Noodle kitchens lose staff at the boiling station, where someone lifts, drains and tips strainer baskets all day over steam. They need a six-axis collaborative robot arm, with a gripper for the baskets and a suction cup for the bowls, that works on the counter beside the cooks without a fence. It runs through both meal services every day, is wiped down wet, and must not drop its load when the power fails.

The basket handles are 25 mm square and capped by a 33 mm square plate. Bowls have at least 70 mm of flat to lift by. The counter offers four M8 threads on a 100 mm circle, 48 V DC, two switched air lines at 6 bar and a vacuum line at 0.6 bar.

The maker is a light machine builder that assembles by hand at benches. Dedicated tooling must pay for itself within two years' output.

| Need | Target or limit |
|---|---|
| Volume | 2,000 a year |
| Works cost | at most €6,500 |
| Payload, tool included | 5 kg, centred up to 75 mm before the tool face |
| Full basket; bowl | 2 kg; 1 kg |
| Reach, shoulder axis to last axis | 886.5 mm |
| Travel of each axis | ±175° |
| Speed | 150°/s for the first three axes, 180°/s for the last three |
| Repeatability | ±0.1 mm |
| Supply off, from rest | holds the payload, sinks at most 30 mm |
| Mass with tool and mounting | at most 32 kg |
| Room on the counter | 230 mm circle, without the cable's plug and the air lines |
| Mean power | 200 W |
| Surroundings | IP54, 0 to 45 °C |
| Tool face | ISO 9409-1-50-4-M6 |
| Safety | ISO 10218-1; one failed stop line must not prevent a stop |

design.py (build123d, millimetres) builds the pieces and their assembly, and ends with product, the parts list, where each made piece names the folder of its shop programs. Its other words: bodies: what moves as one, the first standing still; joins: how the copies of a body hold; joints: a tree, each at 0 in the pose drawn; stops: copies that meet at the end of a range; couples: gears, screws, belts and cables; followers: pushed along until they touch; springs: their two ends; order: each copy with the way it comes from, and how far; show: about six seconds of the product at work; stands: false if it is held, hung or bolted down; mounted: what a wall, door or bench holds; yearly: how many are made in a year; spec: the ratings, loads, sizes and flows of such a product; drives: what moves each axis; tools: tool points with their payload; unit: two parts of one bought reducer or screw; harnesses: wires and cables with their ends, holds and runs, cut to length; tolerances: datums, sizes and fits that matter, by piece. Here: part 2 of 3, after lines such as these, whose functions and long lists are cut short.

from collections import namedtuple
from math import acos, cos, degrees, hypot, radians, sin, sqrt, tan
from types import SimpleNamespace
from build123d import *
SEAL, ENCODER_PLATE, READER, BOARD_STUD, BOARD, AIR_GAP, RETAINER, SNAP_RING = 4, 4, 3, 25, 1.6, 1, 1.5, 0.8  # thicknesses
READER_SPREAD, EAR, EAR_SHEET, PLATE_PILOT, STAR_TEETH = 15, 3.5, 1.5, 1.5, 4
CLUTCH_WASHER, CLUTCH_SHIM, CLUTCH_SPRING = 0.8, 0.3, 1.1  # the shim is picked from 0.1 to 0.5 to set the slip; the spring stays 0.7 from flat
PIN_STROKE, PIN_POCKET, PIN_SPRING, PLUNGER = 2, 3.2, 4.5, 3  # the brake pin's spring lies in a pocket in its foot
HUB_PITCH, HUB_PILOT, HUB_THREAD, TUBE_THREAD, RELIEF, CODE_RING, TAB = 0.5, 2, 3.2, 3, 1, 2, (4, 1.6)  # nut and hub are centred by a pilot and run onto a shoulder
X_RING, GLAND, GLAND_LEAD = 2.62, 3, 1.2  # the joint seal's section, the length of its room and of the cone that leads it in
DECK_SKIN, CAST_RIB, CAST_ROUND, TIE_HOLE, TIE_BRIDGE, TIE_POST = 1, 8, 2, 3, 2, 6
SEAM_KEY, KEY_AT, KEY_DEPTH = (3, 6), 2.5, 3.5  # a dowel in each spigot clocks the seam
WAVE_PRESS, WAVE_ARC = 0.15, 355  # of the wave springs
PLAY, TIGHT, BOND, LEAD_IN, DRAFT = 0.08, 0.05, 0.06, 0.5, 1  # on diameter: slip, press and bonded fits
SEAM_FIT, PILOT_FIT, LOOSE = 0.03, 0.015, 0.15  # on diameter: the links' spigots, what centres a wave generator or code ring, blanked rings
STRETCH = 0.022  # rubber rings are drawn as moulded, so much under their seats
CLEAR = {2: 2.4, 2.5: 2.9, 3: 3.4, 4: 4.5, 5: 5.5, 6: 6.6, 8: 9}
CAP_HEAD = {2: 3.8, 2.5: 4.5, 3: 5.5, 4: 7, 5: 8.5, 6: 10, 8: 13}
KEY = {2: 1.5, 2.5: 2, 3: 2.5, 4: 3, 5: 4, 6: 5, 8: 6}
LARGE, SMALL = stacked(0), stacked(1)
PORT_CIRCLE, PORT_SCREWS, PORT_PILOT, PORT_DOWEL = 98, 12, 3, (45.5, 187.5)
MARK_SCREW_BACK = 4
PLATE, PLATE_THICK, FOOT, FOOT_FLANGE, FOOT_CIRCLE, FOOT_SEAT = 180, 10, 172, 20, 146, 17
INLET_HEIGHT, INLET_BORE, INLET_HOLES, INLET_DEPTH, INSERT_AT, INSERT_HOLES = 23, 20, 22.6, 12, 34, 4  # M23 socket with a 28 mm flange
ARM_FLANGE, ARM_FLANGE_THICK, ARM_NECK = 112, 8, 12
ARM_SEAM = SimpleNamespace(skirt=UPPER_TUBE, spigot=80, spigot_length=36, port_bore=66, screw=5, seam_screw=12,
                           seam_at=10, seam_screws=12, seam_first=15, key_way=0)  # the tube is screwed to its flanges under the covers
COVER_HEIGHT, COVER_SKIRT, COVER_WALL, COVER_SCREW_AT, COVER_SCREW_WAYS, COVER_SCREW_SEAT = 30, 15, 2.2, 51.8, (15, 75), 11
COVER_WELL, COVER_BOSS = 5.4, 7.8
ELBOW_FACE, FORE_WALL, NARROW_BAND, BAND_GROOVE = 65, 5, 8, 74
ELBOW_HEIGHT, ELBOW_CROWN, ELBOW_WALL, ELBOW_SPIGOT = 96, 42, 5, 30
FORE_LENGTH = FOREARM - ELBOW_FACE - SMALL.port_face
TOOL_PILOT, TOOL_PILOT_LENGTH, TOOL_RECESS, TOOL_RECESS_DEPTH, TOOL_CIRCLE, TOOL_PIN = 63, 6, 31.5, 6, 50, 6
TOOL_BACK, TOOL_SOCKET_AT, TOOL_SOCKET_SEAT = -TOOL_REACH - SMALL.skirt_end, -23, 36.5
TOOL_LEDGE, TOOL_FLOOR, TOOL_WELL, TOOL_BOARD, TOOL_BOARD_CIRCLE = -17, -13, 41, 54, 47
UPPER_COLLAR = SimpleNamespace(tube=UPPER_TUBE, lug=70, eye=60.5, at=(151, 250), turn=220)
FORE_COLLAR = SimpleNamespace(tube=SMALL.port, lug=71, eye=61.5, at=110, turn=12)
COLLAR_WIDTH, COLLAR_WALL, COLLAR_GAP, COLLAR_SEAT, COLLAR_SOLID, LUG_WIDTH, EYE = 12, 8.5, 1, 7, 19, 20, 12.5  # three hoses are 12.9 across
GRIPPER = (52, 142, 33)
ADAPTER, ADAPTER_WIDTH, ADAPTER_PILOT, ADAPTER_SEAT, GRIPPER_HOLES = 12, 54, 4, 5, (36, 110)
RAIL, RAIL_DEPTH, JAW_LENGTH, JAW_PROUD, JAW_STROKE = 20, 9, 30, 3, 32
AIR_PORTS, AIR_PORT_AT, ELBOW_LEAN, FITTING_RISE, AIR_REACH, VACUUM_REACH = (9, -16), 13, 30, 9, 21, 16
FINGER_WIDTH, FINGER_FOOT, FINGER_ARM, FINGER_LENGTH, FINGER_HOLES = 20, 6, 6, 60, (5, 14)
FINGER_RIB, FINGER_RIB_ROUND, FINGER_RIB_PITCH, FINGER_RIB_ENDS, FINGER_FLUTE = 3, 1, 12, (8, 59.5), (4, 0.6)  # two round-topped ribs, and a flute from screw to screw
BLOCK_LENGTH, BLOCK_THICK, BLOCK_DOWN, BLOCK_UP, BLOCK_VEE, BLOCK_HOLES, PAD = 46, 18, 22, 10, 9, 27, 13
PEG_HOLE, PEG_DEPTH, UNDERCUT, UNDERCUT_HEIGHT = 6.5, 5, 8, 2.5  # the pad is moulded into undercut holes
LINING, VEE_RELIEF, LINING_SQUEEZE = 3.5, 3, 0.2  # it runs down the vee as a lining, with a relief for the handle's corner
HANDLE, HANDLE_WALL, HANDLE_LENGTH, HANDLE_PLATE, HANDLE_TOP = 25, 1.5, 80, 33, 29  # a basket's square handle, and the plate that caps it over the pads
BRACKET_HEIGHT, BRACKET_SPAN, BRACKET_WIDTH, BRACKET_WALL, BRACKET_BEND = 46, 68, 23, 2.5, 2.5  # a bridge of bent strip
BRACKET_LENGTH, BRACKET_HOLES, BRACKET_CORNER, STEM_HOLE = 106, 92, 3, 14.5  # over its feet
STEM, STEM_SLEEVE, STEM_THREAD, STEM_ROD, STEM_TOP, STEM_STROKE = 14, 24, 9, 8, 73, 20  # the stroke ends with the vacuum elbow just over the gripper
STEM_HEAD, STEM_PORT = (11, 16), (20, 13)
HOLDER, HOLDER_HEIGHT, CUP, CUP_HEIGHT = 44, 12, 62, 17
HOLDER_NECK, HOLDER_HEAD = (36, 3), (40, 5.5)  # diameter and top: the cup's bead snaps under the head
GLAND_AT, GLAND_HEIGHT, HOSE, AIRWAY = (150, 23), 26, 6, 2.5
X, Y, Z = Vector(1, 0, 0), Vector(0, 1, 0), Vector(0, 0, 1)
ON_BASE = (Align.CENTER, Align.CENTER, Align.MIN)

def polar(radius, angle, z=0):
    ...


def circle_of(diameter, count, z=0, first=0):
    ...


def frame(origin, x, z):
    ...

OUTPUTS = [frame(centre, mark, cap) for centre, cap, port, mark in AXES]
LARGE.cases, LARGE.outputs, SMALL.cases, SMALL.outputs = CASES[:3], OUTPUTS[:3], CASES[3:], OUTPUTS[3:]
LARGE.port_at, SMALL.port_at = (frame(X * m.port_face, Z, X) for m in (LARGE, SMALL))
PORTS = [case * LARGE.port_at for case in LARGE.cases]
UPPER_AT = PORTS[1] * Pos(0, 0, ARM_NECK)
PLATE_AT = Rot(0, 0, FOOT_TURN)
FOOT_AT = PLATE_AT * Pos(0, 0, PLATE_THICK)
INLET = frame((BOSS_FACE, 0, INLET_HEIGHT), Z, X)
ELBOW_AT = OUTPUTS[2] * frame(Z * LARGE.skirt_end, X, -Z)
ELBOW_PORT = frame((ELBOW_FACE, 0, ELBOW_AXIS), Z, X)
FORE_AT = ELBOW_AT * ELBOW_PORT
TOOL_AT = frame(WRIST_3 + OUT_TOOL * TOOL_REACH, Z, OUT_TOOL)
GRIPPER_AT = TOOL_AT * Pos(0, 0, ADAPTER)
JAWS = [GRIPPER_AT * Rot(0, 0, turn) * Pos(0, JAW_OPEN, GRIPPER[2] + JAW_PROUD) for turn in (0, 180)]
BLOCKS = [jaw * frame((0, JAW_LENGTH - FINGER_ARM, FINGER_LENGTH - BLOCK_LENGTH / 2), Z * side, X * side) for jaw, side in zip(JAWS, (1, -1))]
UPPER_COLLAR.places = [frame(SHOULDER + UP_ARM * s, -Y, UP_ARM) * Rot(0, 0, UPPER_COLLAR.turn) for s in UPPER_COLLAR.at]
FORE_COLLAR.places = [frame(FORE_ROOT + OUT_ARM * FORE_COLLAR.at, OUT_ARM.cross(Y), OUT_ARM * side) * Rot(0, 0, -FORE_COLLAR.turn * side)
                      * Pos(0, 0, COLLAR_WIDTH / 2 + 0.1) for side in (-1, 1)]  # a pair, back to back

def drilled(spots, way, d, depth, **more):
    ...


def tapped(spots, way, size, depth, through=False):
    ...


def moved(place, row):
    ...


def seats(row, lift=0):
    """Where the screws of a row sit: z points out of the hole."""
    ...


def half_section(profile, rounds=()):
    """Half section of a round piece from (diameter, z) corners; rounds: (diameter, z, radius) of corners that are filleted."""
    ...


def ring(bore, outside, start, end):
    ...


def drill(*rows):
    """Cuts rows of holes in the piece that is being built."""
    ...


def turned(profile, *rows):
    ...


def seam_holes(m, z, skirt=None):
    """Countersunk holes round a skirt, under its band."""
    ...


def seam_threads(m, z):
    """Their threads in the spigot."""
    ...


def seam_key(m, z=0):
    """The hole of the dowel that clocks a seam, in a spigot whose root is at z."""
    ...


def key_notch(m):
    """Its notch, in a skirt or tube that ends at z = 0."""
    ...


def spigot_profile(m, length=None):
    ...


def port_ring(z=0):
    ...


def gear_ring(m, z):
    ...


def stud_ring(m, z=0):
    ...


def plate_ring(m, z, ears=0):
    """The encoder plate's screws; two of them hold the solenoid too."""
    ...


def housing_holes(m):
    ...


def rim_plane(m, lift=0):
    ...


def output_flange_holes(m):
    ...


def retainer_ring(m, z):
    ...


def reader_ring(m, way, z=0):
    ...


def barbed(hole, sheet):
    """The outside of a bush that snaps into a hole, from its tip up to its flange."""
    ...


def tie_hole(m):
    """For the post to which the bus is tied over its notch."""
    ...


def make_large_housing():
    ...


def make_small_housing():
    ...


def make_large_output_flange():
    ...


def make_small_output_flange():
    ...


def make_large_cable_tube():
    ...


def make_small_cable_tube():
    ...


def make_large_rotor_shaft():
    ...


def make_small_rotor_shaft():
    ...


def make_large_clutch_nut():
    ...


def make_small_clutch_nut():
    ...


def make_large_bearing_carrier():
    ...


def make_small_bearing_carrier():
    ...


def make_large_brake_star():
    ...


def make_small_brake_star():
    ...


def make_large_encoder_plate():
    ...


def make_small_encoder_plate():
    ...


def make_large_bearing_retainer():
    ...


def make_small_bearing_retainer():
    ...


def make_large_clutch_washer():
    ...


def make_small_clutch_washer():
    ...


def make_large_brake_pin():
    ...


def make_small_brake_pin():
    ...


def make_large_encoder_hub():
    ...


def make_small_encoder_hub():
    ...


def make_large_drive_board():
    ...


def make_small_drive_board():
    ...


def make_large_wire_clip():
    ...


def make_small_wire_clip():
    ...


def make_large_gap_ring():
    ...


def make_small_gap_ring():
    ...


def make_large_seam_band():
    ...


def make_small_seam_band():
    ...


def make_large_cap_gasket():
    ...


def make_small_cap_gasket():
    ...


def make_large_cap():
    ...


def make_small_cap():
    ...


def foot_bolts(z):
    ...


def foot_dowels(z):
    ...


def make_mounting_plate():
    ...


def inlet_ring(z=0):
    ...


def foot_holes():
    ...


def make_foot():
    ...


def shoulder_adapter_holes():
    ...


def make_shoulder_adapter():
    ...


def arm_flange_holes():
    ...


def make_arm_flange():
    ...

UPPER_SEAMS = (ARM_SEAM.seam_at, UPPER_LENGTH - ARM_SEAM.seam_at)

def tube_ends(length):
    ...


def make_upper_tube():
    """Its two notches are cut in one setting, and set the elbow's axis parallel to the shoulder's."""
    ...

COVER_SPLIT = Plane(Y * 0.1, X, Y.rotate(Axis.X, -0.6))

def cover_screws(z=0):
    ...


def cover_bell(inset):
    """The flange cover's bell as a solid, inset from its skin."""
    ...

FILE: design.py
def make_flange_cover():
    """Half of the cover over an arm flange's screws."""
    with BuildPart() as room:
        add(cover_bell(COVER_WALL))
        with Locations(*cover_screws(ARM_FLANGE_THICK)):
            Cone(COVER_BOSS / 2, COVER_BOSS / 2 + 0.3, COVER_HEIGHT, align=ON_BASE, mode=Mode.SUBTRACT)
        with Locations(*[frame(p + Vector(p.X, p.Y).normalized() * 4, (p.X, p.Y, 0), Z) for p in cover_screws(ARM_FLANGE_THICK)]):  # ties the boss to the wall
            add(extrude(Face.make_rect(8, 5), COVER_HEIGHT, taper=-DRAFT, mode=Mode.PRIVATE), mode=Mode.SUBTRACT)
    with BuildPart() as piece:
        add(cover_bell(0))
        add(room.part, mode=Mode.SUBTRACT)
        split(bisect_by=COVER_SPLIT, keep=Keep.TOP)
        with Locations(*cover_screws(COVER_SCREW_SEAT)):
            Cone(COVER_WELL / 2, COVER_WELL / 2 + 0.3, COVER_HEIGHT, align=ON_BASE, mode=Mode.SUBTRACT)
            Cylinder(CLEAR[2.5] / 2, 10, mode=Mode.SUBTRACT)
    return piece.part


# ---- Forearm
def elbow_body():
    """The elbow piece's dome and its neck toward the forearm."""
    with BuildPart() as body:
        revolve(half_section(ring(0, LARGE.port, 0, ELBOW_HEIGHT + 1), [(LARGE.port, ELBOW_HEIGHT + 1, ELBOW_CROWN)]).rotate(Axis.Z, 180), Axis.Z)
        split(bisect_by=Plane.XY.offset(ELBOW_HEIGHT), keep=Keep.BOTTOM)
        with BuildSketch(Plane(ELBOW_PORT)):
            Circle(SMALL.port / 2)
        extrude(amount=-ELBOW_FACE)
    return body.part


def elbow_room():
    """What its core leaves open; the wall thickens toward both spigots."""
    dome, neck, top = LARGE.port - 2 * ELBOW_WALL, SMALL.port - 2 * ELBOW_WALL, ELBOW_HEIGHT - ELBOW_WALL
    with BuildPart() as room:
        revolve(half_section([(0, -ELBOW_SPIGOT), (LARGE.port_bore, -ELBOW_SPIGOT), (LARGE.port_bore, 2), (dome, 14), (dome, top), (0, top)],
                             [(dome, 14, 8), (dome, top, ELBOW_CROWN - ELBOW_WALL)]).rotate(Axis.Z, 180), Axis.Z)
        add(ELBOW_PORT * turned([(0, -ELBOW_FACE), (neck, -ELBOW_FACE), (neck, -11), (SMALL.port_bore, -4), (SMALL.port_bore, 2 * ELBOW_SPIGOT), (0, 2 * ELBOW_SPIGOT)]))
    return room.part


def elbow_piece_holes():
    return dict(joint=seam_threads(LARGE, -LARGE.seam_at), tube=moved(ELBOW_PORT, seam_threads(SMALL, SMALL.seam_at)),
                joint_key=moved(Rot(180, 0, 0), seam_key(LARGE)), tube_key=moved(ELBOW_PORT, seam_key(SMALL)))


def make_elbow_piece():
    with BuildPart() as piece:
        add(elbow_body())
        add(elbow_room(), mode=Mode.SUBTRACT)
        add(Rot(180, 0, 0) * turned(spigot_profile(LARGE)))
        add(ELBOW_PORT * turned(spigot_profile(SMALL, ELBOW_SPIGOT)))
        drill(*elbow_piece_holes().values())
    return piece.part


FORE_SEAMS = (SMALL.seam_at, FORE_LENGTH - SMALL.seam_at)


def forearm_tube_profile():
    bore, seat = SMALL.port - 2 * FORE_WALL, SMALL.spigot_length + 1
    return [(SMALL.spigot, 0, LEAD_IN), (SMALL.port, 0, 0.3), (SMALL.port, FORE_LENGTH, 0.3), (SMALL.spigot, FORE_LENGTH, LEAD_IN),
            (SMALL.spigot, FORE_LENGTH - seat), (bore, FORE_LENGTH - seat), (bore, ELBOW_SPIGOT + 1), (SMALL.spigot, ELBOW_SPIGOT + 1)]


def make_forearm_tube():
    with BuildPart() as piece:
        revolve(half_section(forearm_tube_profile()), Axis.Z)
        for z in FORE_SEAMS:
            revolve(half_section(ring(BAND_GROOVE, SMALL.barrel, z - NARROW_BAND / 2, z + NARROW_BAND / 2)), Axis.Z, mode=Mode.SUBTRACT)
            drill(seam_holes(SMALL, z, BAND_GROOVE))
        add([end * key_notch(SMALL) for end in tube_ends(FORE_LENGTH)], mode=Mode.SUBTRACT)
    return piece.part


def forearm_band_profile():
    return ring(round(BAND_GROOVE * (1 - STRETCH), 1), SMALL.port + 0.6, 0, NARROW_BAND - 0.2)


def make_forearm_band():
    return turned(forearm_band_profile())


# ---- Tool flange
def tool_flange_profile():
    spigot, end, pilot = SMALL.spigot - SEAM_FIT, TOOL_BACK - SMALL.spigot_length, TOOL_PILOT - 0.02  # 63 h8
    return [(0, TOOL_FLOOR), (TOOL_WELL, TOOL_FLOOR), (TOOL_WELL, TOOL_LEDGE), (SMALL.port_bore, TOOL_LEDGE), (SMALL.port_bore, end, LEAD_IN),
            (spigot, end, 0.8), (spigot, TOOL_BACK), (SMALL.port, TOOL_BACK, 0.3), (SMALL.port, -TOOL_PILOT_LENGTH, 1), (pilot, -TOOL_PILOT_LENGTH),
            (pilot, 0, LEAD_IN), (TOOL_RECESS, 0, LEAD_IN), (TOOL_RECESS, -TOOL_RECESS_DEPTH), (0, -TOOL_RECESS_DEPTH)]


def tool_board_ring(z=0):
    return circle_of(TOOL_BOARD_CIRCLE, 3, z)


def tool_flange_holes():
    wall = (SMALL.port - SMALL.port_bore) / 2 + 0.5
    return dict(tool=tapped(circle_of(TOOL_CIRCLE, 4, 0, 45), -Z, 6, 10.5), pin=drilled([polar(TOOL_CIRCLE / 2, 90)], -Z, TOOL_PIN, 6, ream=True),
                board=tapped(tool_board_ring(TOOL_LEDGE), Z, 2.5, 5.5),
                mark=tapped([Vector(SMALL.port / 2, 0, TOOL_BACK + MARK_SCREW_BACK)], -X, 3, 5),
                seam=seam_threads(SMALL, TOOL_BACK - SMALL.seam_at), key=moved(frame(Z * TOOL_BACK, X, -Z), seam_key(SMALL)),
                socket=drilled([Vector(-SMALL.port / 2, 0, TOOL_SOCKET_AT)], X, 7, wall, tap=8, tap_depth=wall, well=(15, SMALL.port / 2 - TOOL_SOCKET_SEAT)))


def make_tool_flange():
    return turned(tool_flange_profile(), *tool_flange_holes().values())


def make_tool_board():
    with BuildPart() as piece:
        with BuildSketch():
            Circle(TOOL_BOARD / 2)
            with Locations(*tool_board_ring()):
                Circle(1.35, mode=Mode.SUBTRACT)
        extrude(amount=BOARD)
    return piece.part


# ---- Hose collars
def collar_screws(c, x):
    return [frame((x, side * (c.tube / 2 + 4.8), 0), Y * side, X) for side in (-1, 1)]


def collar_pocket(c, lug, grow=0):
    """The collar is cored out from its hidden side."""
    middle, base = c.tube / 2 + 3.6, Plane.XY.offset(-COLLAR_WIDTH / 2)
    sweep = degrees(acos(COLLAR_SOLID / middle))
    with BuildPart() as pocket:
        with BuildSketch(base):
            with BuildLine(mode=Mode.PRIVATE):
                arc = CenterArc((0, 0), middle, -sweep, 2 * sweep)
            SlotArc(arc, 3.2 + 2 * grow)
        extrude(amount=COLLAR_WIDTH - 2.5 + grow, taper=0.6)
        if lug:
            with BuildSketch(base):
                with Locations(((middle - 1 + c.eye - EYE / 2 - 2) / 2, 0)):
                    RectangleRounded(c.eye - EYE / 2 - 1 - middle + 2 * grow, LUG_WIDTH - 4 + 2 * grow, 1.2)
            extrude(amount=COLLAR_WIDTH - 2.5 + grow, taper=0.6)
    return pocket.part


def collar_pins(c, lug):
    """The screws' holes, and the open pockets over them."""
    with BuildPart() as pins:
        for seat in collar_screws(c, COLLAR_SEAT):
            with BuildSketch(Plane(seat)):
                with Locations((4, 0)):
                    SlotCenterToCenter(8, 5.8)
            extrude(amount=c.tube / 3, taper=-0.6)
            with Locations(seat):
                Cylinder(1.15 if lug else 1.7, 2 * COLLAR_SEAT)
    return pins.part


def collar_half(c, lug):
    """The half with the hoses' eye takes the screws' threads; the strap takes their heads."""
    with BuildPart() as piece:
        with BuildSketch(Plane.XY.offset(-COLLAR_WIDTH / 2)):
            Circle(c.tube / 2 + COLLAR_WALL)
            if lug:
                RectangleRounded(c.lug, LUG_WIDTH, 5, align=(Align.MIN, Align.CENTER))
                with Locations((c.eye, 0)):
                    Circle(EYE / 2, mode=Mode.SUBTRACT)
            Circle(c.tube / 2, mode=Mode.SUBTRACT)
            with Locations((COLLAR_GAP / 2, 0)):
                Rectangle(c.tube, 2 * c.tube, align=(Align.MIN, Align.CENTER), mode=Mode.INTERSECT)
        extrude(amount=COLLAR_WIDTH, taper=0.6)
        add([collar_pocket(c, lug), collar_pins(c, lug)], mode=Mode.SUBTRACT)
    return piece.part


def make_upper_collar():
    return collar_half(UPPER_COLLAR, True)


def make_upper_collar_strap():
    return collar_half(UPPER_COLLAR, False)


def make_forearm_collar():
    return collar_half(FORE_COLLAR, True)


def make_forearm_collar_strap():
    return collar_half(FORE_COLLAR, False)


# ---- Gripper
def gripper_ring(z=0):
    return [Vector(a * GRIPPER_HOLES[0] / 2, b * GRIPPER_HOLES[1] / 2, z) for a, b in ((1, 1), (-1, 1), (-1, -1), (1, -1))]


def gripper_adapter_holes():
    return dict(tool=drilled(circle_of(TOOL_CIRCLE, 4, ADAPTER, 45), -Z, CLEAR[6], ADAPTER, well=(11, ADAPTER - ADAPTER_SEAT)),
                pin=drilled([polar(TOOL_CIRCLE / 2, 90)], Z, TOOL_PIN + 0.1, ADAPTER, ream=True),
                gripper=drilled(gripper_ring(), Z, CLEAR[5], ADAPTER, well=(10, 5)),
                bracket=tapped([Vector(ADAPTER_WIDTH / 2, side * BRACKET_HOLES / 2, ADAPTER / 2) for side in (-1, 1)], -X, 4, 9))


def make_gripper_adapter():
    with BuildPart() as piece:
        with BuildSketch():
            Rectangle(ADAPTER_WIDTH, GRIPPER[1])
        extrude(amount=ADAPTER)
        revolve(half_section([(0, -ADAPTER_PILOT), (TOOL_RECESS - PLAY, -ADAPTER_PILOT, LEAD_IN), (TOOL_RECESS - PLAY, 0), (0, 0)]), Axis.Z)
        drill(*gripper_adapter_holes().values())
    return piece.part


def finger_holes():
    middle = FINGER_LENGTH - BLOCK_LENGTH / 2
    return dict(foot=drilled([Vector(0, y, 0) for y in FINGER_HOLES], Z, CLEAR[4], FINGER_FOOT),
                block=drilled([Vector(0, JAW_LENGTH, middle + side * BLOCK_HOLES / 2) for side in (-1, 1)], -Y, CLEAR[4], FINGER_ARM, well=(8, 1)))


def make_finger():
    inner, (root, tip) = JAW_LENGTH - FINGER_ARM, FINGER_RIB_ENDS
    with BuildPart() as piece:
        with BuildSketch(Plane.YZ) as outline:
            Polygon((0, 0), (JAW_LENGTH, 0), (JAW_LENGTH, FINGER_LENGTH), (inner, FINGER_LENGTH), (inner, FINGER_FOOT), (0, FINGER_FOOT), align=None)
            fillet(outline.vertices().sort_by_distance((inner, FINGER_FOOT, 0))[0], 4.5)
        extrude(amount=FINGER_WIDTH / 2, both=True)
        back = Plane(Y * JAW_LENGTH, Z, Y)
        with BuildSketch(back):  # the ribs stiffen the arm and shield the screws' heads
            with Locations(*(((root + tip) / 2, side * FINGER_RIB_PITCH / 2) for side in (-1, 1))):
                SlotOverall(tip - root, FINGER_RIB)
        extrude(amount=FINGER_RIB)
        fillet(piece.edges().group_by(Axis.Y)[-1], FINGER_RIB_ROUND)
        with BuildSketch(back):
            with Locations((FINGER_LENGTH - BLOCK_LENGTH / 2, 0)):
                SlotCenterToCenter(BLOCK_HOLES, FINGER_FLUTE[0])
        extrude(amount=-FINGER_FLUTE[1], mode=Mode.SUBTRACT)
        drill(*finger_holes().values())
    return piece.part


def vee_outline(lined):
    """A vee that takes a basket's square handle by the two faces at its corner: the pad's, or the deeper one of the block behind it."""
    half, deep = BLOCK_LENGTH / 2, BLOCK_VEE + (0 if lined else LINING * sqrt(2))
    with BuildSketch() as outline:
        Polygon((-half, 0), (half, 0), (half, BLOCK_THICK), (deep, BLOCK_THICK), (0, BLOCK_THICK - deep),
                (-deep, BLOCK_THICK), (-half, BLOCK_THICK), align=None)
        if lined:
            with Locations((0, BLOCK_THICK - deep)):
                Circle(VEE_RELIEF / 2, mode=Mode.SUBTRACT)
        else:
            fillet(outline.vertices().sort_by_distance((0, BLOCK_THICK - deep, 0))[0], 4.5)
    return outline.sketch


def vee_block_holes():
    return dict(finger=tapped([Vector(side * BLOCK_HOLES / 2, 0, 0) for side in (-1, 1)], Y, 4, 9.5), pad=drilled(pad_pegs(BLOCK_UP), -Z, PEG_HOLE, PEG_DEPTH))


def pad_pegs(z):
    return [Vector(side * BLOCK_HOLES / 2, BLOCK_THICK / 2 - 1, z) for side in (-1, 1)]


def make_finger_block():
    with BuildPart() as piece:
        extrude(Pos(0, 0, -BLOCK_DOWN) * vee_outline(False), BLOCK_DOWN + BLOCK_UP)
        drill(*vee_block_holes().values())
        with Locations(*pad_pegs(BLOCK_UP - PEG_DEPTH)):
            Cylinder(UNDERCUT / 2, UNDERCUT_HEIGHT, align=ON_BASE, mode=Mode.SUBTRACT)
    return piece.part


def make_finger_pad():
    """Moulded onto the primed block; z = 0 is the block's top."""
    with BuildPart() as piece:
        extrude(vee_outline(True), PAD)
        extrude(vee_outline(True) - vee_outline(False), BLOCK_UP + BLOCK_DOWN, -Z)
        with Locations(*pad_pegs(-PEG_DEPTH)):
            Cylinder(PEG_HOLE / 2, PEG_DEPTH, align=ON_BASE)
            Cylinder(UNDERCUT / 2, UNDERCUT_HEIGHT, align=ON_BASE)
    return piece.part


def bracket_screws(z):
    return [Vector(0, side * BRACKET_HOLES / 2, z) for side in (-1, 1)]


def make_cup_bracket():
    """Stands on the adapter's edge; the cup's rod goes down between its legs."""
    wall, leg, foot, top = BRACKET_WALL, BRACKET_SPAN / 2, BRACKET_LENGTH / 2, BRACKET_HEIGHT
    with BuildPart() as piece:
        with BuildSketch(Plane.YZ) as strip:
            Polygon((0, top - wall), (leg - wall, top - wall), (leg - wall, 0), (foot, 0), (foot, wall), (leg, wall), (leg, top), (0, top), align=None)
            for corner, more in (((leg - wall, top - wall), 0), ((leg, wall), 0), ((leg - wall, 0), wall), ((leg, top), wall)):
                fillet(strip.vertices().sort_by_distance((*corner, 0))[0], BRACKET_BEND + more)
            mirror(about=Plane.YZ)
        extrude(amount=BRACKET_WIDTH / 2, both=True)
        fillet([e for e in piece.edges().filter_by(Axis.Z) if abs(e.center().Y) > foot - 1], BRACKET_CORNER)
        drill(drilled([Z * top], -Z, STEM_HOLE, wall), drilled(bracket_screws(0), Z, CLEAR[4], wall))
    return piece.part


# ---- Bought units of a joint, to catalogue sizes
def race_middle(m):
    return (m.race_face + m.gear_back - 3) / 2


def make_circular_spline(m):
    """With the inner ring and the rollers of the crossed roller bearing."""
    mid, end = race_middle(m), m.gear_back - 3.5
    return turned([(m.flex + 1.6, m.gear_face), (m.spline - PILOT_FIT, m.gear_face, LEAD_IN), (m.spline - PILOT_FIT, m.race_face), (m.race, m.race_face),
                   (m.race, mid - m.roller), (m.race + 2 * m.roller, mid), (m.race, mid + m.roller), (m.race, end), (m.flex + 4, end),
                   (m.flex + 4, m.shaft_nose), (m.flex + 1.6, m.shaft_nose)], spline_holes(m))


def spline_holes(m):
    return tapped(circle_of(m.output_circle, m.output_screws, m.gear_face), Z, m.screw, 2 * m.screw + 1.5, through=True)


def make_cross_roller_ring(m):
    mid, bore, end = race_middle(m), m.race + 0.1, m.gear_back - 3
    return turned([(bore, m.race_face), (m.gear - PILOT_FIT, m.race_face, LEAD_IN), (m.gear - PILOT_FIT, end), (bore, end), (bore, mid + m.roller),
                   (bore + 2 * m.roller, mid), (bore, mid - m.roller)], drilled(gear_ring(m, m.race_face), Z, CLEAR[m.screw], m.gear_length))


def make_flexspline(m):  # round and without its teeth
    back = m.gear_back
    return turned([(m.flex, m.gear_face + 0.5), (m.flex + 1.4, m.gear_face + 0.5), (m.flex + 1.4, back - 1.2), (m.race + 3, back - 1.2),
                   (m.race + 3, back - 3), (m.gear - PILOT_FIT, back - 3), (m.gear - PILOT_FIT, back, LEAD_IN), (m.race + 3, back), (m.race + 3, back - 0.6),
                   (m.flex, back - 0.6)], drilled(gear_ring(m, back), -Z, CLEAR[m.screw], 3))


def cam_holes(m):
    nose = m.gear_face - SEAL
    return drilled(circle_of(m.cam_circle, m.cam_screws, nose), Z, CLEAR[m.cam_thread], m.shaft_nose - nose,
                   well=(CAP_HEAD[m.cam_thread] + 0.3, m.cam_seat - nose))


def make_wave_generator(m):
    nose, shaft, face = m.gear_face - SEAL, m.front_bearing[0], m.gear_face + 1
    return turned([(m.shaft_bore, nose), (shaft, nose, LEAD_IN), (shaft, face), (m.flex - 0.1, face), (m.flex - 0.1, m.shaft_nose),
                   (shaft + 5, m.shaft_nose), (shaft + 5, m.shaft_nose + 3), (shaft + PILOT_FIT, m.shaft_nose + 3), (shaft + PILOT_FIT, m.shaft_nose),
                   (m.shaft_bore, m.shaft_nose)], cam_holes(m))


def make_stator(m):
    bore, outside, top = m.stator_bore, m.stator - BOND, m.stack + m.end_turn
    with BuildPart() as piece:
        revolve(half_section([(bore, 0), (bore + 2, 0), (bore + 2, -m.end_turn, 1.5), (outside - 4, -m.end_turn, 1.5), (outside - 4, 0), (outside, 0, 0.3),
                         (outside, m.stack, 0.3), (outside - 4, m.stack), (outside - 4, top, 1.5), (bore + 2, top, 1.5), (bore + 2, m.stack), (bore, m.stack)]), Axis.Z)
        with Locations(polar(m.sleeve_radius, m.motor_way, m.stack + 0.5)):  # the leads' sleeve
            Cylinder(m.lead_sleeve / 2, m.sleeve_top - m.stack_end - 0.5, align=ON_BASE)
    return piece.part


def make_magnet_rotor(m):
    return turned(ring(m.magnet_seat, m.stator_bore - 1, 0, m.stack)[1:] + [(m.magnet_seat, 0, 0.4)])


def make_bearing_ring(sizes, outer):
    bore, outside, width = sizes
    land, ball = bore + 0.3 * (outside - bore), width / 4
    track = [(land, ball), (land + 2 * ball, 2 * ball), (land, 3 * ball)]  # the row of balls
    if outer:
        shield = land + 0.1
        return turned([(shield, 0, 0.6), (outside, 0, 0.3), (outside, width, 0.3), (shield, width, 0.6), *((d + 0.1, z) for d, z in track[::-1])])
    return turned([(bore, 0, 0.3), (land, 0), *track, (land, width), (bore, width, 0.3)])


def make_lip_seal(m):
    shaft, seat = m.front_bearing[:2]
    return turned([(shaft + 1.5, 0), (seat + 0.1, 0, 0.4), (seat + 0.1, SEAL, 0.4), (seat - 2, SEAL), (seat - 2, 1.2), (shaft + 2.5, 1.2),
                   (shaft + 1.6, SEAL - 0.8), (shaft, SEAL - 1.2)])


def make_wave_washer(bore, outside, gap, sheet, waves):
    """A single turn of flat wire, open at one crest. The crests stand a little into the two faces that they press on."""
    middle, points = (gap - sheet) / 2, 12 * waves
    with BuildPart() as piece:
        with BuildLine() as rims:
            for d in (bore, outside):
                Spline([polar(d / 2, WAVE_ARC * n / points, middle + (middle + WAVE_PRESS) * cos(radians(360 * waves * n / points))) for n in range(points + 1)])
        add(Solid.extrude(Face.make_surface_from_curves(*rims.edges()), Z * sheet))
    return piece.part


def make_clutch_shim(m):
    return turned(ring(m.star_seat + LOOSE, m.shim, 0, CLUTCH_SHIM))


def make_joint_seal(m):
    """An X-ring, drawn with its free section in the middle of its room. It is stretched 2.8 or 2.4% onto the greased track, which carries it in,
    and is squeezed 10 to 18% at the limits of ring, bore and track; it slides at 0.15 m/s at most."""
    middle, lobe = (m.skirt + m.track) / 4, X_RING / 5
    with BuildPart() as piece:
        with BuildSketch(Plane.XZ):
            with Locations((middle, GLAND / 2)):
                Rectangle(X_RING - 2 * lobe, X_RING - 2 * lobe)
                with GridLocations(X_RING - 2 * lobe, X_RING - 2 * lobe, 2, 2):
                    Circle(lobe)
        revolve(axis=Axis.Z)
    return piece.part


def make_code_ring(m):
    return turned(ring(m.code_bore, m.code_ring, 0, CODE_RING))


def make_reader(m):
    with BuildPart() as piece:
        revolve(half_section(ring(2 * m.reader[0], 2 * m.reader[1], 0, READER)).rotate(Axis.Z, -READER_SPREAD - 8), Axis.Z, 2 * READER_SPREAD + 16)
        drill(drilled(reader_ring(m, 0), Z, CLEAR[2], READER))
    return piece.part


def make_solenoid(m):
    """z = 0 is the face under its ears."""
    nose, bore = m.solenoid_nose - m.plate_top, PLUNGER + 0.06
    with BuildPart() as piece:
        with BuildSketch():
            SlotCenterToCenter(2 * m.ear, 5, rotation=90)
            with Locations((0, m.ear), (0, -m.ear)):
                Circle(CLEAR[2] / 2, mode=Mode.SUBTRACT)
        extrude(amount=EAR_SHEET)
        revolve(half_section(ring(0, m.solenoid, nose, 5)), Axis.Z)
        revolve(half_section([(0, nose), (bore, nose), (bore, -4), (6.1, -4), (6.1, PIN_STROKE), (0, PIN_STROKE)]), Axis.Z, mode=Mode.SUBTRACT)
    return piece.part


def make_brake_plunger(m):
    """The solenoid's armature and push rod, pulled in."""
    tip = m.pin_tip - m.plate_top
    return turned([(0, tip), (PLUNGER, tip, 0.3), (PLUNGER, -4), (6, -4), (6, 0), (0, 0)])


def make_tube_bush():
    """Holds the wires where they leave the last cable tube, so that no twist reaches the tool board's plug."""
    bore, seat = SMALL.bundle - 0.1, SMALL.tube_bore + 0.5
    return turned([(bore, -2, 0.4), (seat + 3, -2, 0.5), (seat + 3, 0), (seat, 0), (seat, 4, 0.8), (bore + 1.5, 4), (bore, 0)])


def make_tie_post():
    """z = 0 is the face that lies on the board; its bar stands at the notch's edge."""
    catch, edge = barbed(TIE_HOLE, BOARD), TIE_HOLE / 2 + TIE_BRIDGE
    with BuildPart() as piece:
        revolve(half_section([(0, catch[0][1]), *catch, (0, 0)]), Axis.Z)
        Box(5, 0.9, 10, mode=Mode.SUBTRACT)
        with BuildSketch(Plane.XZ):
            Polygon((-2, 0), (edge, 0), (edge, TIE_POST), (edge - 2.5, TIE_POST), (edge - 2.5, TIE_POST - 1), (edge - 1.5, TIE_POST - 1),
                    (edge - 1.5, 1), (-2, 1), align=None)
        extrude(amount=2, both=True)
    return piece.part


def make_snap_ring(m):
    with BuildPart() as piece:
        revolve(half_section(ring(*m.snap_ring, -SNAP_RING, 0)), Axis.Z, 345)
    return piece.part


def make_stud(m, length):
    with BuildPart() as piece:
        with BuildSketch():
            RegularPolygon(m.stud_flats / 2, 6, major_radius=False)
        extrude(amount=length)
        revolve(half_section(ring(0, m.screw, -6, 0)), Axis.Z)
        drill(tapped([Z * length], -Z, m.screw, 7.5, through=True))
    return piece.part

# ---- Other bought parts
def make_screw(kind, d, length):
    head = {"cap": lambda: [(d, 0), (CAP_HEAD[d], 0), (CAP_HEAD[d], d, d / 10)],
            "countersunk": lambda: [(d, -0.62 * d), (2.24 * d, 0)],
            "pan": lambda: [(d, 0), (1.9 * d, 0), (1.9 * d, 0.4 * d), (1.2 * d, 0.8 * d)]}[kind]()
    top = head[-1][1]
    with BuildPart() as piece:
        revolve(half_section([(0, -length), (d, -length, d / 10), *head, (0, top)]), Axis.Z)
        with BuildSketch(Plane.XY.offset(top)):
            if kind == "pan":
                Rectangle(d, d / 4)
                Rectangle(d / 4, d)
            else:
                RegularPolygon((KEY[d] if kind == "cap" else KEY[d] - 0.5) / 2, 6, major_radius=False)
        extrude(amount=-0.45 * d, mode=Mode.SUBTRACT)
    return piece.part


def make_dowel(d, length):
    return turned([(0, 0), (d, 0, 0.3), (d, length, 0.3), (0, length)])


def make_base_socket():
    with BuildPart() as piece:
        with BuildSketch():
            RectangleRounded(28, 28, 2.5)
        extrude(amount=2.5)
        revolve(half_section([(0, -INLET_DEPTH), (INLET_BORE - 0.4, -INLET_DEPTH), (INLET_BORE - 0.4, 0), (23, 0), (23, 20, 0.5), (20, 20), (20, 8), (0, 8)]), Axis.Z)
        drill(drilled(inlet_ring(), Z, CLEAR[3], 2.5))
    return piece.part


def make_inlet_insert():
    """Is slit to both holes: it goes round the finished lead, and is pushed in from inside the foot to grip it behind the socket."""
    with BuildPart() as piece:
        revolve(half_section([(0, -4), (INLET_BORE + 1.8, -4, 1.5), (INLET_BORE + 1.8, 4, 1.5), (0, 4)]), Axis.Z)
        drill(drilled([Vector(INSERT_HOLES, 0, 4)], -Z, LARGE.bundle - 0.1, 8), drilled([Vector(-INSERT_HOLES, 0, 4)], -Z, 3.4, 8))
        with PolarLocations(INSERT_HOLES + INLET_BORE / 2, 2):
            Box(INLET_BORE, 0.2, 8, mode=Mode.SUBTRACT)
    return piece.part


def make_tool_socket():
    """With its dust cap on."""
    return turned([(0, -8), (8, -8), (8, 0), (14, 0), (14, 11, 1.5), (0, 11)])


def make_gland():  # without its thread and nut, which are in the counter
    with BuildPart() as piece:
        with BuildSketch():
            RegularPolygon(13.5, 6, major_radius=False)
        extrude(amount=5)
        with BuildSketch(Plane.XY.offset(8)):
            RegularPolygon(13, 6, major_radius=False)
        extrude(amount=10)
        revolve(half_section(ring(0, 25, 0, GLAND_HEIGHT), [(25, GLAND_HEIGHT, 5)]), Axis.Z)
        Cylinder(EYE / 2, 2 * GLAND_HEIGHT, mode=Mode.SUBTRACT)
    return piece.part


def gripper_holes():
    return [tapped(gripper_ring(), Z, 5, 11, through=True), tapped([Vector(x, GRIPPER[1] / 2, AIR_PORT_AT) for x in AIR_PORTS], -Y, 5, 6, through=True)]


def make_gripper_body():  # without the pistons, pinion and air passages inside it
    with BuildPart() as piece:
        Box(*GRIPPER, align=ON_BASE)
        chamfer(piece.edges().filter_by(Axis.Y), 1)
        with Locations((0, 0, GRIPPER[2] - 1.5)):
            Box(RAIL + 0.1, GRIPPER[1], RAIL_DEPTH, align=ON_BASE, mode=Mode.SUBTRACT)
        with BuildSketch(Plane.XZ):  # the guide, whose ends stop the jaws
            with Locations((0, GRIPPER[2] - RAIL_DEPTH - 0.05)):
                Rectangle(RAIL + 0.1, RAIL_DEPTH, align=(Align.CENTER, Align.MIN))
                Rectangle(RAIL + 4.1, 3.1, align=(Align.CENTER, Align.MIN))
        extrude(amount=JAW_STROKE + JAW_LENGTH, both=True, mode=Mode.SUBTRACT)
        for side in (-1, 1):  # sunk screws of the end covers
            drill(drilled([Vector(x, side * GRIPPER[1] / 2, z) for x, z in ((21, 25), (-22, 25), (-2, 19), (-22, 7))], -Y * side, 5, 2.5))
        drill(*gripper_holes())
    return piece.part


def jaw_holes():
    return tapped([Vector(0, y, 0) for y in FINGER_HOLES], -Z, 4, 8, through=True)


def make_gripper_jaw():
    """z = 0 is the face for the finger; its rack runs under the other jaw."""
    low = -JAW_PROUD - RAIL_DEPTH
    with BuildPart() as piece:
        with Locations((0, JAW_LENGTH / 2, low)):
            Box(RAIL, JAW_LENGTH, -low, align=ON_BASE)
            Box(RAIL + 4, JAW_LENGTH, 3, align=ON_BASE)
        with Locations((2.5, -JAW_LENGTH / 2 + 1, low)):
            Box(4, JAW_LENGTH, 2.5, align=ON_BASE)
        with Locations((-2.5, JAW_LENGTH / 2, low)):
            Box(4.6, JAW_LENGTH, 2.8, align=ON_BASE, mode=Mode.SUBTRACT)
        drill(jaw_holes())
    return piece.part


def push_in_socket(reach):
    return frame(Z * FITTING_RISE, Z, X) * turned([(0, 0), (7, 0), (7, reach / 3), (11.5, reach / 3 + 2), (11.5, reach - 3), (8, reach - 3), (8, reach - 1.5),
                                                   (12, reach - 1.5), (12, reach), (HOSE, reach), (HOSE, reach / 3 + 3), (0, reach / 3 + 3)])


def elbow_airway():
    return drilled([Z * -4], Z, AIRWAY, FITTING_RISE + 6), drilled([Vector(10, 0, FITTING_RISE)], -X, AIRWAY + 0.5, 11)


def make_air_elbow():
    with BuildPart() as piece:
        revolve(half_section([(0, -4), (5, -4), (5, 0), (9, 0), (9, 13.5, 0.5), (0, 13.5)]), Axis.Z)
        with BuildSketch(Plane.XY.offset(13.5)):  # the head of its hollow screw
            RegularPolygon(3.5, 6, major_radius=False)
        extrude(amount=2.5)
        add(push_in_socket(AIR_REACH))
        drill(*elbow_airway())
    return piece.part


def make_vacuum_elbow():
    """A plain elbow with a round knee, which swivels on its hexagon stud."""
    knee = FITTING_RISE + 4.5
    with BuildPart() as piece:
        revolve(half_section([(0, -4), (5, -4), (5, 0), (7, 0), (7, 3), (9, 3), (9, knee), (0, knee)], [(9, knee, 3.5)]).rotate(Axis.Z, 180), Axis.Z)
        with BuildSketch():
            RegularPolygon(4, 6, major_radius=False)
        extrude(amount=2.5)
        add(push_in_socket(VACUUM_REACH))
        drill(*elbow_airway())
    return piece.part


def make_basket_handle():
    """What the jaws hold; z = 0 is the top of its plate. Without the strainer that hangs from it."""
    with BuildPart() as piece:
        with BuildSketch():
            RectangleRounded(HANDLE, HANDLE, 2)
            RectangleRounded(HANDLE - 2 * HANDLE_WALL, HANDLE - 2 * HANDLE_WALL, 0.5, mode=Mode.SUBTRACT)
        extrude(amount=-HANDLE_LENGTH)
        with BuildSketch():
            RectangleRounded(HANDLE_PLATE, HANDLE_PLATE, 1)
        extrude(amount=-HANDLE_WALL)
    return piece.part


def stem_port():
    return tapped([Vector(STEM_HEAD[0] / 2, 0, -STEM_PORT[0])], -X, 5, 6.5, through=True)._replace(well=(8.2, STEM_HEAD[0] / 2 - 5))


def make_cup_stem():
    """The plunger's sleeve; z = 0 is the face that sits on the bracket."""
    with BuildPart() as piece:
        with BuildSketch():
            RegularPolygon(9.5, 6, major_radius=False)
        extrude(amount=4)
        revolve(half_section(ring(0, STEM, -STEM_THREAD, STEM_SLEEVE)), Axis.Z)
        Cylinder((STEM_ROD + BOND) / 2, 2 * STEM_SLEEVE, mode=Mode.SUBTRACT)
    return piece.part


def make_cup_rod():
    """Its hollow rod, at rest: the head stops it under the sleeve, and a step on top of the sleeve."""
    head, end, step = STEM_HEAD[0], -STEM_THREAD - STEM_HEAD[1], STEM_SLEEVE + STEM_STROKE
    return turned([(0, end), (head, end, LEAD_IN), (head, -STEM_THREAD), (STEM_ROD, -STEM_THREAD), (STEM_ROD, step), (STEM_ROD + 2, step),
                   (STEM_ROD + 2, STEM_TOP), (STEM_ROD, STEM_TOP), (STEM_ROD, STEM_TOP + 8), (0, STEM_TOP + 8)],
                  stem_port(), drilled([Z * (STEM_TOP + 8)], -Z, AIRWAY + 0.5, STEM_TOP + STEM_PORT[0] + 11))


def make_port_nipple():
    return turned([(AIRWAY, -4), (5, -4), (5, 0), (8, 0), (8, STEM_PORT[1] - 5), (5, STEM_PORT[1] - 5), (5, 1.5), (AIRWAY, 1.5)])


def make_stem_nut():
    with BuildPart() as piece:
        with BuildSketch():
            RegularPolygon(9.5, 6, major_radius=False)
            Circle(STEM / 2, mode=Mode.SUBTRACT)
        extrude(amount=4)
    return piece.part


def make_stem_spring():
    wire, coils = 1.2, 11
    height = STEM_TOP - STEM_SLEEVE - wire
    with BuildPart() as piece:
        with BuildLine():
            path = Helix(height / coils, height, STEM / 2 - wire, center=(0, 0, wire / 2))
        with BuildSketch(Plane(path @ 0, z_dir=path % 0)):
            Circle(wire / 2)
        sweep(is_frenet=True)
    return piece.part


def make_cup_holder():
    (neck, under), (head, top) = ((d, HOLDER_HEIGHT + z) for d, z in (HOLDER_NECK, HOLDER_HEAD))
    return turned([(STEM_ROD, 0), (HOLDER, 0, 1), (HOLDER, HOLDER_HEIGHT), (neck, HOLDER_HEIGHT), (neck, under), (head, under), (head, top, 1.8),
                   (4, top), (4, 10), (STEM_ROD, 10)])


def make_suction_cup():
    (neck, under), (head, top) = HOLDER_NECK, HOLDER_HEAD
    bead = round(neck * (1 - STRETCH))
    return turned([(bead, 0, 1), (CUP - 9, 0, 1), (CUP - 8, 8), (CUP, CUP_HEIGHT - 1.5), (CUP, CUP_HEIGHT), (CUP - 3, CUP_HEIGHT), (HOLDER, 10),
                   (6, 9), (6, top), (head, top), (head, under), (bead, under)])


# ---- Assembly
def fitted(frames, piece, *places):
    """A copy of the piece at each of the places in each of the frames."""
    places = [p if isinstance(p, Location) else Pos(p) for p in places] or [Location()]
    return [at * place * piece for at in frames for place in places]


def flipped(spots):
    return [frame(p, X, -Z) for p in spots]


def solenoid_place(m):
    return frame(polar(m.pin_radius, m.brake_way, m.plate_top), polar(1, m.brake_way), Z)


def pin_place(m):
    return Pos(polar(m.pin_radius, m.brake_way, m.pin_floor))


def reader_screws(m):
    return [*flipped(reader_ring(m, m.speed_way, m.plate_at - READER)), *reader_ring(m, m.angle_way, m.plate_top + READER)]


COVERS = [port * Rot(0, 0, turn) for port in PORTS[1:] for turn in (0, 180)]
TOOL_BOARD_AT = TOOL_AT * frame(Z * TOOL_LEDGE, X, -Z)
TOOL_SOCKET = TOOL_AT * frame((-TOOL_SOCKET_SEAT, 0, TOOL_SOCKET_AT), Z, -X)
PLUG_SCREWS = [*(moved(case, housing_holes(LARGE)["mark"]) for case in LARGE.cases), moved(TOOL_AT, tool_flange_holes()["mark"])]
SEAM_KEYS = {  # the holes of the seam dowels, by the copy and the seam that they are in
    ("Foot-1", "base"): moved(FOOT_AT, foot_holes()["key"]), ("Shoulder adapter-1", "shoulder"): moved(PORTS[0], shoulder_adapter_holes()["key"]),
    **{(f"Arm flange-{n}", "upper tube"): moved(PORTS[n], arm_flange_holes()["key"]) for n in (1, 2)},
    **{("Elbow piece-1", seam): moved(ELBOW_AT, elbow_piece_holes()[f"{seam}_key"]) for seam in ("joint", "tube")},
    **{(f"Small housing-{n}", "port"): moved(case, housing_holes(SMALL)["key"]) for n, case in enumerate(SMALL.cases, 1)},
    ("Tool flange-1", "wrist 3"): moved(TOOL_AT, tool_flange_holes()["key"])}

if __name__ == "__main__":
    assembly = Compound(children=[
        PLATE_AT * make_mounting_plate(),  # Mounting plate-1
        *fitted([FOOT_AT], make_dowel(6, 16), *foot_dowels(-PLATE_THICK)),  # Foot dowel
        FOOT_AT * make_foot(),  # Foot-1
        *fitted([FOOT_AT], make_screw("cap", 8, 25), *foot_bolts(FOOT_SEAT)),  # Foot bolt
        FOOT_AT * INLET * Pos(0, 0, -INSERT_AT) * make_inlet_insert(),  # Inlet insert-1
        FOOT_AT * INLET * make_base_socket(),  # Base socket-1
        *fitted([FOOT_AT * INLET], make_screw("cap", 3, 8), *inlet_ring(2.5)),  # Socket screw
        *fitted([FOOT_AT], make_screw("cap", 4, 8), *seats(foot_holes()["earth"], 0.8)),  # Earth screw
        *fitted(LARGE.cases, make_large_housing()),  # Large housing
        *fitted(LARGE.cases, make_wave_washer(LARGE.rear_bearing[1] - 3.5, LARGE.rear_bearing[1] - 0.4, LARGE.preload_gap, *LARGE.preload_wave), Z * LARGE.rear_end),  # Large preload washer
        *fitted(LARGE.cases, make_stator(LARGE), Z * LARGE.stack_at),  # Large stator
        *fitted(LARGE.cases, make_large_rotor_shaft()),  # Large rotor shaft
        *fitted(LARGE.cases, make_magnet_rotor(LARGE), Z * LARGE.stack_at),  # Large magnet rotor
        *fitted(LARGE.cases, make_bearing_ring(LARGE.front_bearing, False), Z * LARGE.front_at),  # Large front bearing inner
        *fitted(LARGE.cases, make_bearing_ring(LARGE.front_bearing, True), Z * LARGE.front_at),  # Large front bearing outer
        *fitted(LARGE.cases, make_bearing_ring(LARGE.rear_bearing, False), Z * LARGE.rear_at),  # Large rear bearing inner
        *fitted(LARGE.cases, make_bearing_ring(LARGE.rear_bearing, True), Z * LARGE.rear_at),  # Large rear bearing outer
        *fitted(LARGE.cases, make_large_bearing_carrier()),  # Large bearing carrier
        *fitted(LARGE.cases, make_large_bearing_retainer(), Z * LARGE.carrier_end),  # Large bearing retainer
        *fitted(LARGE.cases, make_screw("countersunk", 2, 6), *retainer_ring(LARGE, LARGE.carrier_end + RETAINER)),  # Large retainer screw
        *fitted(LARGE.cases, make_snap_ring(LARGE), Z * LARGE.front_at),  # Large snap ring
        *fitted(LARGE.cases, make_lip_seal(LARGE), frame(Z * LARGE.seal_floor, X, -Z)),  # Large motor seal
        *fitted(LARGE.cases, make_flexspline(LARGE)),  # Large flexspline
        *fitted(LARGE.cases, make_cross_roller_ring(LARGE)),  # Large cross roller bearing
        *fitted(LARGE.cases, make_wave_generator(LARGE)),  # Large wave generator
        *fitted(LARGE.outputs, make_circular_spline(LARGE)),  # Large circular spline
        *fitted(LARGE.cases, make_screw("cap", LARGE.screw, LARGE.gear_screw), *flipped(gear_ring(LARGE, LARGE.race_face))),  # Large reducer screw
        *fitted(LARGE.cases, make_screw("cap", LARGE.cam_thread, LARGE.cam_screw), *flipped(circle_of(LARGE.cam_circle, LARGE.cam_screws, LARGE.cam_seat))),  # Large cam screw
        *fitted(LARGE.cases, make_joint_seal(LARGE), Z * (LARGE.mouth + LARGE.gap_ring)),  # Large joint seal
        *fitted(LARGE.cases, make_large_gap_ring(), Z * LARGE.mouth),  # Large gap ring
        *fitted(LARGE.outputs, make_large_output_flange()),  # Large output flange
        *fitted(LARGE.outputs, make_large_cable_tube()),  # Large cable tube
        *fitted(LARGE.outputs, make_lip_seal(LARGE), Z * (LARGE.gear_face - SEAL)),  # Large output seal
        *fitted(LARGE.outputs, make_screw("cap", LARGE.screw, LARGE.output_screw), *seats(output_flange_holes(LARGE)["spline"])),  # Large output screw
        *fitted(LARGE.outputs, make_screw("countersunk", LARGE.screw, LARGE.seam_screw), *seats(output_flange_holes(LARGE)["seam"])),  # Large seam screw
        *fitted(LARGE.outputs, make_large_seam_band(), Z * LARGE.skirt_end),  # Large seam band
        *fitted(LARGE.cases, make_large_clutch_washer(), Z * LARGE.clutch_at, Z * LARGE.star_top),  # Large clutch washer
        *fitted(LARGE.cases, make_large_brake_star(), Pos(0, 0, LARGE.star_at) * Rot(0, 0, LARGE.brake_way + 180 / STAR_TEETH)),  # Large brake star
        *fitted(LARGE.cases, make_clutch_shim(LARGE), Z * LARGE.shim_at),  # Large clutch shim
        *fitted(LARGE.cases, make_wave_washer(LARGE.star_seat + 0.5, LARGE.shim, CLUTCH_SPRING, *LARGE.clutch_wave), Z * LARGE.spring_at),  # Large clutch spring
        *fitted(LARGE.cases, make_large_clutch_nut()),  # Large clutch nut
        *fitted(LARGE.cases, make_code_ring(LARGE), Z * LARGE.ledge),  # Large motor encoder ring
        *fitted(LARGE.cases, make_large_encoder_plate(), Z * LARGE.plate_at),  # Large encoder plate
        *fitted(LARGE.cases, make_reader(LARGE), frame(Z * LARGE.plate_at, polar(1, LARGE.speed_way), -Z)),  # Large motor encoder reader
        *fitted(LARGE.cases, make_reader(LARGE), frame(Z * LARGE.plate_top, polar(1, LARGE.angle_way), Z)),  # Large output encoder reader
        *fitted(LARGE.cases, make_solenoid(LARGE), solenoid_place(LARGE)),  # Large brake solenoid
        *fitted(LARGE.cases, make_brake_plunger(LARGE), solenoid_place(LARGE)),  # Large brake plunger
        *fitted(LARGE.cases, make_large_brake_pin(), pin_place(LARGE)),  # Large brake pin
        *fitted(LARGE.cases, turned(ring(2.4, 3, 0, PIN_SPRING)), pin_place(LARGE)),  # Large brake spring
        *fitted(LARGE.cases, make_screw("cap", 2, 6), *reader_screws(LARGE)),  # Large reader screw
        *fitted(LARGE.cases, make_screw("cap", 2, 8), *plate_ring(LARGE, LARGE.plate_top, EAR_SHEET)),  # Large plate screw
        *fitted(LARGE.outputs, make_bearing_ring(LARGE.tube_bearing, False), Z * LARGE.plate_at),  # Large tube bearing inner
        *fitted(LARGE.cases, make_bearing_ring(LARGE.tube_bearing, True), Z * LARGE.plate_at),  # Large tube bearing outer
        *fitted(LARGE.outputs, make_large_encoder_hub()),  # Large encoder hub
        *fitted(LARGE.outputs, make_code_ring(LARGE), Z * LARGE.ring_at),  # Large output encoder ring
        *fitted(LARGE.cases, make_stud(LARGE, BOARD_STUD), *stud_ring(LARGE, LARGE.deck)),  # Large board stud
        *fitted(LARGE.cases, make_large_drive_board(), Z * LARGE.board_at),  # Large drive board
        *fitted(LARGE.cases, make_tie_post(), tie_hole(LARGE) + Z * LARGE.board_top),  # Large tie post
        *fitted(LARGE.cases, make_stud(LARGE, LARGE.top_stud), *stud_ring(LARGE, LARGE.board_top)),  # Large cap stud
        *fitted(LARGE.cases, make_large_wire_clip(), Z * LARGE.board_top),  # Large wire clip
        *fitted(LARGE.cases, make_large_cap_gasket(), rim_plane(LARGE).location),  # Large cap gasket
        *fitted(LARGE.cases, make_large_cap()),  # Large cap
        *fitted(LARGE.cases, make_screw("pan", LARGE.screw, LARGE.cap_screw), *stud_ring(LARGE, LARGE.well_floor)),  # Large cap screw
        *fitted(SMALL.cases, make_small_housing()),  # Small housing
        *fitted(SMALL.cases, make_wave_washer(SMALL.rear_bearing[1] - 3.5, SMALL.rear_bearing[1] - 0.4, SMALL.preload_gap, *SMALL.preload_wave), Z * SMALL.rear_end),  # Small preload washer
        *fitted(SMALL.cases, make_stator(SMALL), Z * SMALL.stack_at),  # Small stator
        *fitted(SMALL.cases, make_small_rotor_shaft()),  # Small rotor shaft
        *fitted(SMALL.cases, make_magnet_rotor(SMALL), Z * SMALL.stack_at),  # Small magnet rotor
        *fitted(SMALL.cases, make_bearing_ring(SMALL.front_bearing, False), Z * SMALL.front_at),  # Small front bearing inner
        *fitted(SMALL.cases, make_bearing_ring(SMALL.front_bearing, True), Z * SMALL.front_at),  # Small front bearing outer
        *fitted(SMALL.cases, make_bearing_ring(SMALL.rear_bearing, False), Z * SMALL.rear_at),  # Small rear bearing inner
        *fitted(SMALL.cases, make_bearing_ring(SMALL.rear_bearing, True), Z * SMALL.rear_at),  # Small rear bearing outer
        *fitted(SMALL.cases, make_small_bearing_carrier()),  # Small bearing carrier
        *fitted(SMALL.cases, make_small_bearing_retainer(), Z * SMALL.carrier_end),  # Small bearing retainer
        *fitted(SMALL.cases, make_screw("countersunk", 2, 6), *retainer_ring(SMALL, SMALL.carrier_end + RETAINER)),  # Small retainer screw
        *fitted(SMALL.cases, make_snap_ring(SMALL), Z * SMALL.front_at),  # Small snap ring
        *fitted(SMALL.cases, make_lip_seal(SMALL), frame(Z * SMALL.seal_floor, X, -Z)),  # Small motor seal
        *fitted(SMALL.cases, make_flexspline(SMALL)),  # Small flexspline
        *fitted(SMALL.cases, make_cross_roller_ring(SMALL)),  # Small cross roller bearing
        *fitted(SMALL.cases, make_wave_generator(SMALL)),  # Small wave generator
        *fitted(SMALL.outputs, make_circular_spline(SMALL)),  # Small circular spline
        *fitted(SMALL.cases, make_screw("cap", SMALL.screw, SMALL.gear_screw), *flipped(gear_ring(SMALL, SMALL.race_face))),  # Small reducer screw
        *fitted(SMALL.cases, make_screw("cap", SMALL.cam_thread, SMALL.cam_screw), *flipped(circle_of(SMALL.cam_circle, SMALL.cam_screws, SMALL.cam_seat))),  # Small cam screw
        *fitted(SMALL.cases, make_joint_seal(SMALL), Z * (SMALL.mouth + SMALL.gap_ring)),  # Small joint seal
        *fitted(SMALL.cases, make_small_gap_ring(), Z * SMALL.mouth),  # Small gap ring
        *fitted(SMALL.outputs, make_small_output_flange()),  # Small output flange
        *fitted(SMALL.outputs, make_small_cable_tube()),  # Small cable tube
        *fitted(SMALL.outputs, make_lip_seal(SMALL), Z * (SMALL.gear_face - SEAL)),  # Small output seal
        *fitted(SMALL.outputs, make_screw("cap", SMALL.screw, SMALL.output_screw), *seats(output_flange_holes(SMALL)["spline"])),  # Small output screw
        *fitted(SMALL.outputs, make_screw("countersunk", SMALL.screw, SMALL.seam_screw), *seats(output_flange_holes(SMALL)["seam"])),  # Small seam screw
        *fitted(SMALL.outputs, make_small_seam_band(), Z * SMALL.skirt_end),  # Small seam band
        *fitted(SMALL.cases, make_small_clutch_washer(), Z * SMALL.clutch_at, Z * SMALL.star_top),  # Small clutch washer
        *fitted(SMALL.cases, make_small_brake_star(), Pos(0, 0, SMALL.star_at) * Rot(0, 0, SMALL.brake_way + 180 / STAR_TEETH)),  # Small brake star
        *fitted(SMALL.cases, make_clutch_shim(SMALL), Z * SMALL.shim_at),  # Small clutch shim
        *fitted(SMALL.cases, make_wave_washer(SMALL.star_seat + 0.5, SMALL.shim, CLUTCH_SPRING, *SMALL.clutch_wave), Z * SMALL.spring_at),  # Small clutch spring
        *fitted(SMALL.cases, make_small_clutch_nut()),  # Small clutch nut
        *fitted(SMALL.cases, make_code_ring(SMALL), Z * SMALL.ledge),  # Small motor encoder ring
        *fitted(SMALL.cases, make_small_encoder_plate(), Z * SMALL.plate_at),  # Small encoder plate
        *fitted(SMALL.cases, make_reader(SMALL), frame(Z * SMALL.plate_at, polar(1, SMALL.speed_way), -Z)),  # Small motor encoder reader
        *fitted(SMALL.cases, make_reader(SMALL), frame(Z * SMALL.plate_top, polar(1, SMALL.angle_way), Z)),  # Small output encoder reader
        *fitted(SMALL.cases, make_solenoid(SMALL), solenoid_place(SMALL)),  # Small brake solenoid
        *fitted(SMALL.cases, make_brake_plunger(SMALL), solenoid_place(SMALL)),  # Small brake plunger
        *fitted(SMALL.cases, make_small_brake_pin(), pin_place(SMALL)),  # Small brake pin
        *fitted(SMALL.cases, turned(ring(2.4, 3, 0, PIN_SPRING)), pin_place(SMALL)),  # Small brake spring
        *fitted(SMALL.cases, make_screw("cap", 2, 6), *reader_screws(SMALL)),  # Small reader screw
        *fitted(SMALL.cases, make_screw("cap", 2, 8), *plate_ring(SMALL, SMALL.plate_top, EAR_SHEET)),  # Small plate screw
        *fitted(SMALL.outputs, make_bearing_ring(SMALL.tube_bearing, False), Z * SMALL.plate_at),  # Small tube bearing inner
        *fitted(SMALL.cases, make_bearing_ring(SMALL.tube_bearing, True), Z * SMALL.plate_at),  # Small tube bearing outer
        *fitted(SMALL.outputs, make_small_encoder_hub()),  # Small encoder hub
        *fitted(SMALL.outputs, make_code_ring(SMALL), Z * SMALL.ring_at),  # Small output encoder ring
        *fitted(SMALL.cases, make_stud(SMALL, BOARD_STUD), *stud_ring(SMALL, SMALL.deck)),  # Small board stud
        *fitted(SMALL.cases, make_small_drive_board(), Z * SMALL.board_at),  # Small drive board
        *fitted(SMALL.cases, make_tie_post(), tie_hole(SMALL) + Z * SMALL.board_top),  # Small tie post
        *fitted(SMALL.cases, make_stud(SMALL, SMALL.top_stud), *stud_ring(SMALL, SMALL.board_top)),  # Small cap stud
        *fitted(SMALL.cases, make_small_wire_clip(), Z * SMALL.board_top),  # Small wire clip
        *fitted(SMALL.cases, make_small_cap_gasket(), rim_plane(SMALL).location),  # Small cap gasket
        *fitted(SMALL.cases, make_small_cap()),  # Small cap
        *fitted(SMALL.cases, make_screw("pan", SMALL.screw, SMALL.cap_screw), *stud_ring(SMALL, SMALL.well_floor)),  # Small cap screw
        OUTPUTS[5] * Pos(0, 0, SMALL.boss_face) * make_tube_bush(),  # Tube bush-1
        *fitted([seats(key, -KEY_DEPTH)[0] for key in SEAM_KEYS.values()], make_dowel(*SEAM_KEY)),  # Seam dowel
        *fitted(PORTS, make_dowel(3, 8), polar(*PORT_DOWEL, -5)),  # Port dowel
        *fitted([seats(row)[0] for row in PLUG_SCREWS], make_screw("pan", 3, 4)),  # Port plug screw
        PORTS[0] * make_shoulder_adapter(),  # Shoulder adapter-1
        *fitted(PORTS[:1], make_screw("cap", 4, 12), *port_ring(4)),  # Shoulder screw
        *fitted(PORTS[1:], make_arm_flange()),  # Arm flange
        UPPER_AT * make_upper_tube(),  # Upper tube-1
        *fitted(PORTS[1:], make_screw("cap", 4, 16), *port_ring(ARM_FLANGE_THICK)),  # Arm screw
        *fitted([UPPER_AT], make_screw("countersunk", ARM_SEAM.screw, ARM_SEAM.seam_screw), *(seat for z in UPPER_SEAMS for seat in seats(seam_holes(ARM_SEAM, z)))),  # Upper tube screw
        *fitted(COVERS, make_flange_cover()),  # Flange cover
        *fitted(COVERS, make_screw("cap", 2.5, 8), *cover_screws(COVER_SCREW_SEAT)),  # Cover screw
        ELBOW_AT * make_elbow_piece(),  # Elbow piece-1
        FORE_AT * make_forearm_tube(),  # Forearm tube-1
        *fitted([FORE_AT], make_screw("countersunk", 3, 8), *(seat for z in FORE_SEAMS for seat in seats(seam_holes(SMALL, z, BAND_GROOVE)))),  # Forearm screw
        *fitted([FORE_AT], make_forearm_band(), *(Z * (z - NARROW_BAND / 2 + 0.1) for z in FORE_SEAMS)),  # Forearm band
        TOOL_AT * make_tool_flange(),  # Tool flange-1
        TOOL_BOARD_AT * make_tool_board(),  # Tool board-1
        *fitted([TOOL_BOARD_AT], make_screw("cap", 2.5, 6), *tool_board_ring(BOARD)),  # Tool board screw
        TOOL_SOCKET * make_tool_socket(),  # Tool socket-1
        *fitted(UPPER_COLLAR.places, make_upper_collar()),  # Upper collar
        *fitted(UPPER_COLLAR.places, make_upper_collar_strap(), Rot(0, 0, 180)),  # Upper collar strap
        *fitted(FORE_COLLAR.places, make_forearm_collar()),  # Forearm collar
        *fitted(FORE_COLLAR.places, make_forearm_collar_strap(), Rot(0, 0, 180)),  # Forearm collar strap
        *fitted([at * seat for c in (UPPER_COLLAR, FORE_COLLAR) for at in c.places for seat in collar_screws(c, -COLLAR_SEAT)], make_screw("pan", 2.9, 16), Rot(180, 0, 0)),  # Collar screw
        TOOL_AT * Pos(polar(TOOL_CIRCLE / 2, 90, -6)) * make_dowel(TOOL_PIN, 12),  # Tool dowel-1
        TOOL_AT * make_gripper_adapter(),  # Gripper adapter-1
        *fitted([TOOL_AT], make_screw("cap", 6, 14), *circle_of(TOOL_CIRCLE, 4, ADAPTER_SEAT, 45)),  # Tool screw
        GRIPPER_AT * make_gripper_body(),  # Gripper body-1
        *fitted([TOOL_AT], make_screw("cap", 5, 16), *seats(gripper_adapter_holes()["gripper"], -5)),  # Gripper screw
        JAWS[0] * make_gripper_jaw(),  # Gripper jaw-1
        JAWS[1] * make_gripper_jaw(),  # Gripper counter jaw-1
        *fitted(JAWS, make_finger()),  # Finger
        *fitted(JAWS, make_screw("cap", 4, 12), *(Vector(0, y, FINGER_FOOT) for y in FINGER_HOLES), *seats(finger_holes()["block"], -1)),  # Finger screw
        *fitted(BLOCKS, make_finger_block()),  # Finger block
        *fitted(BLOCKS, make_finger_pad(), Z * BLOCK_UP),  # Finger pad
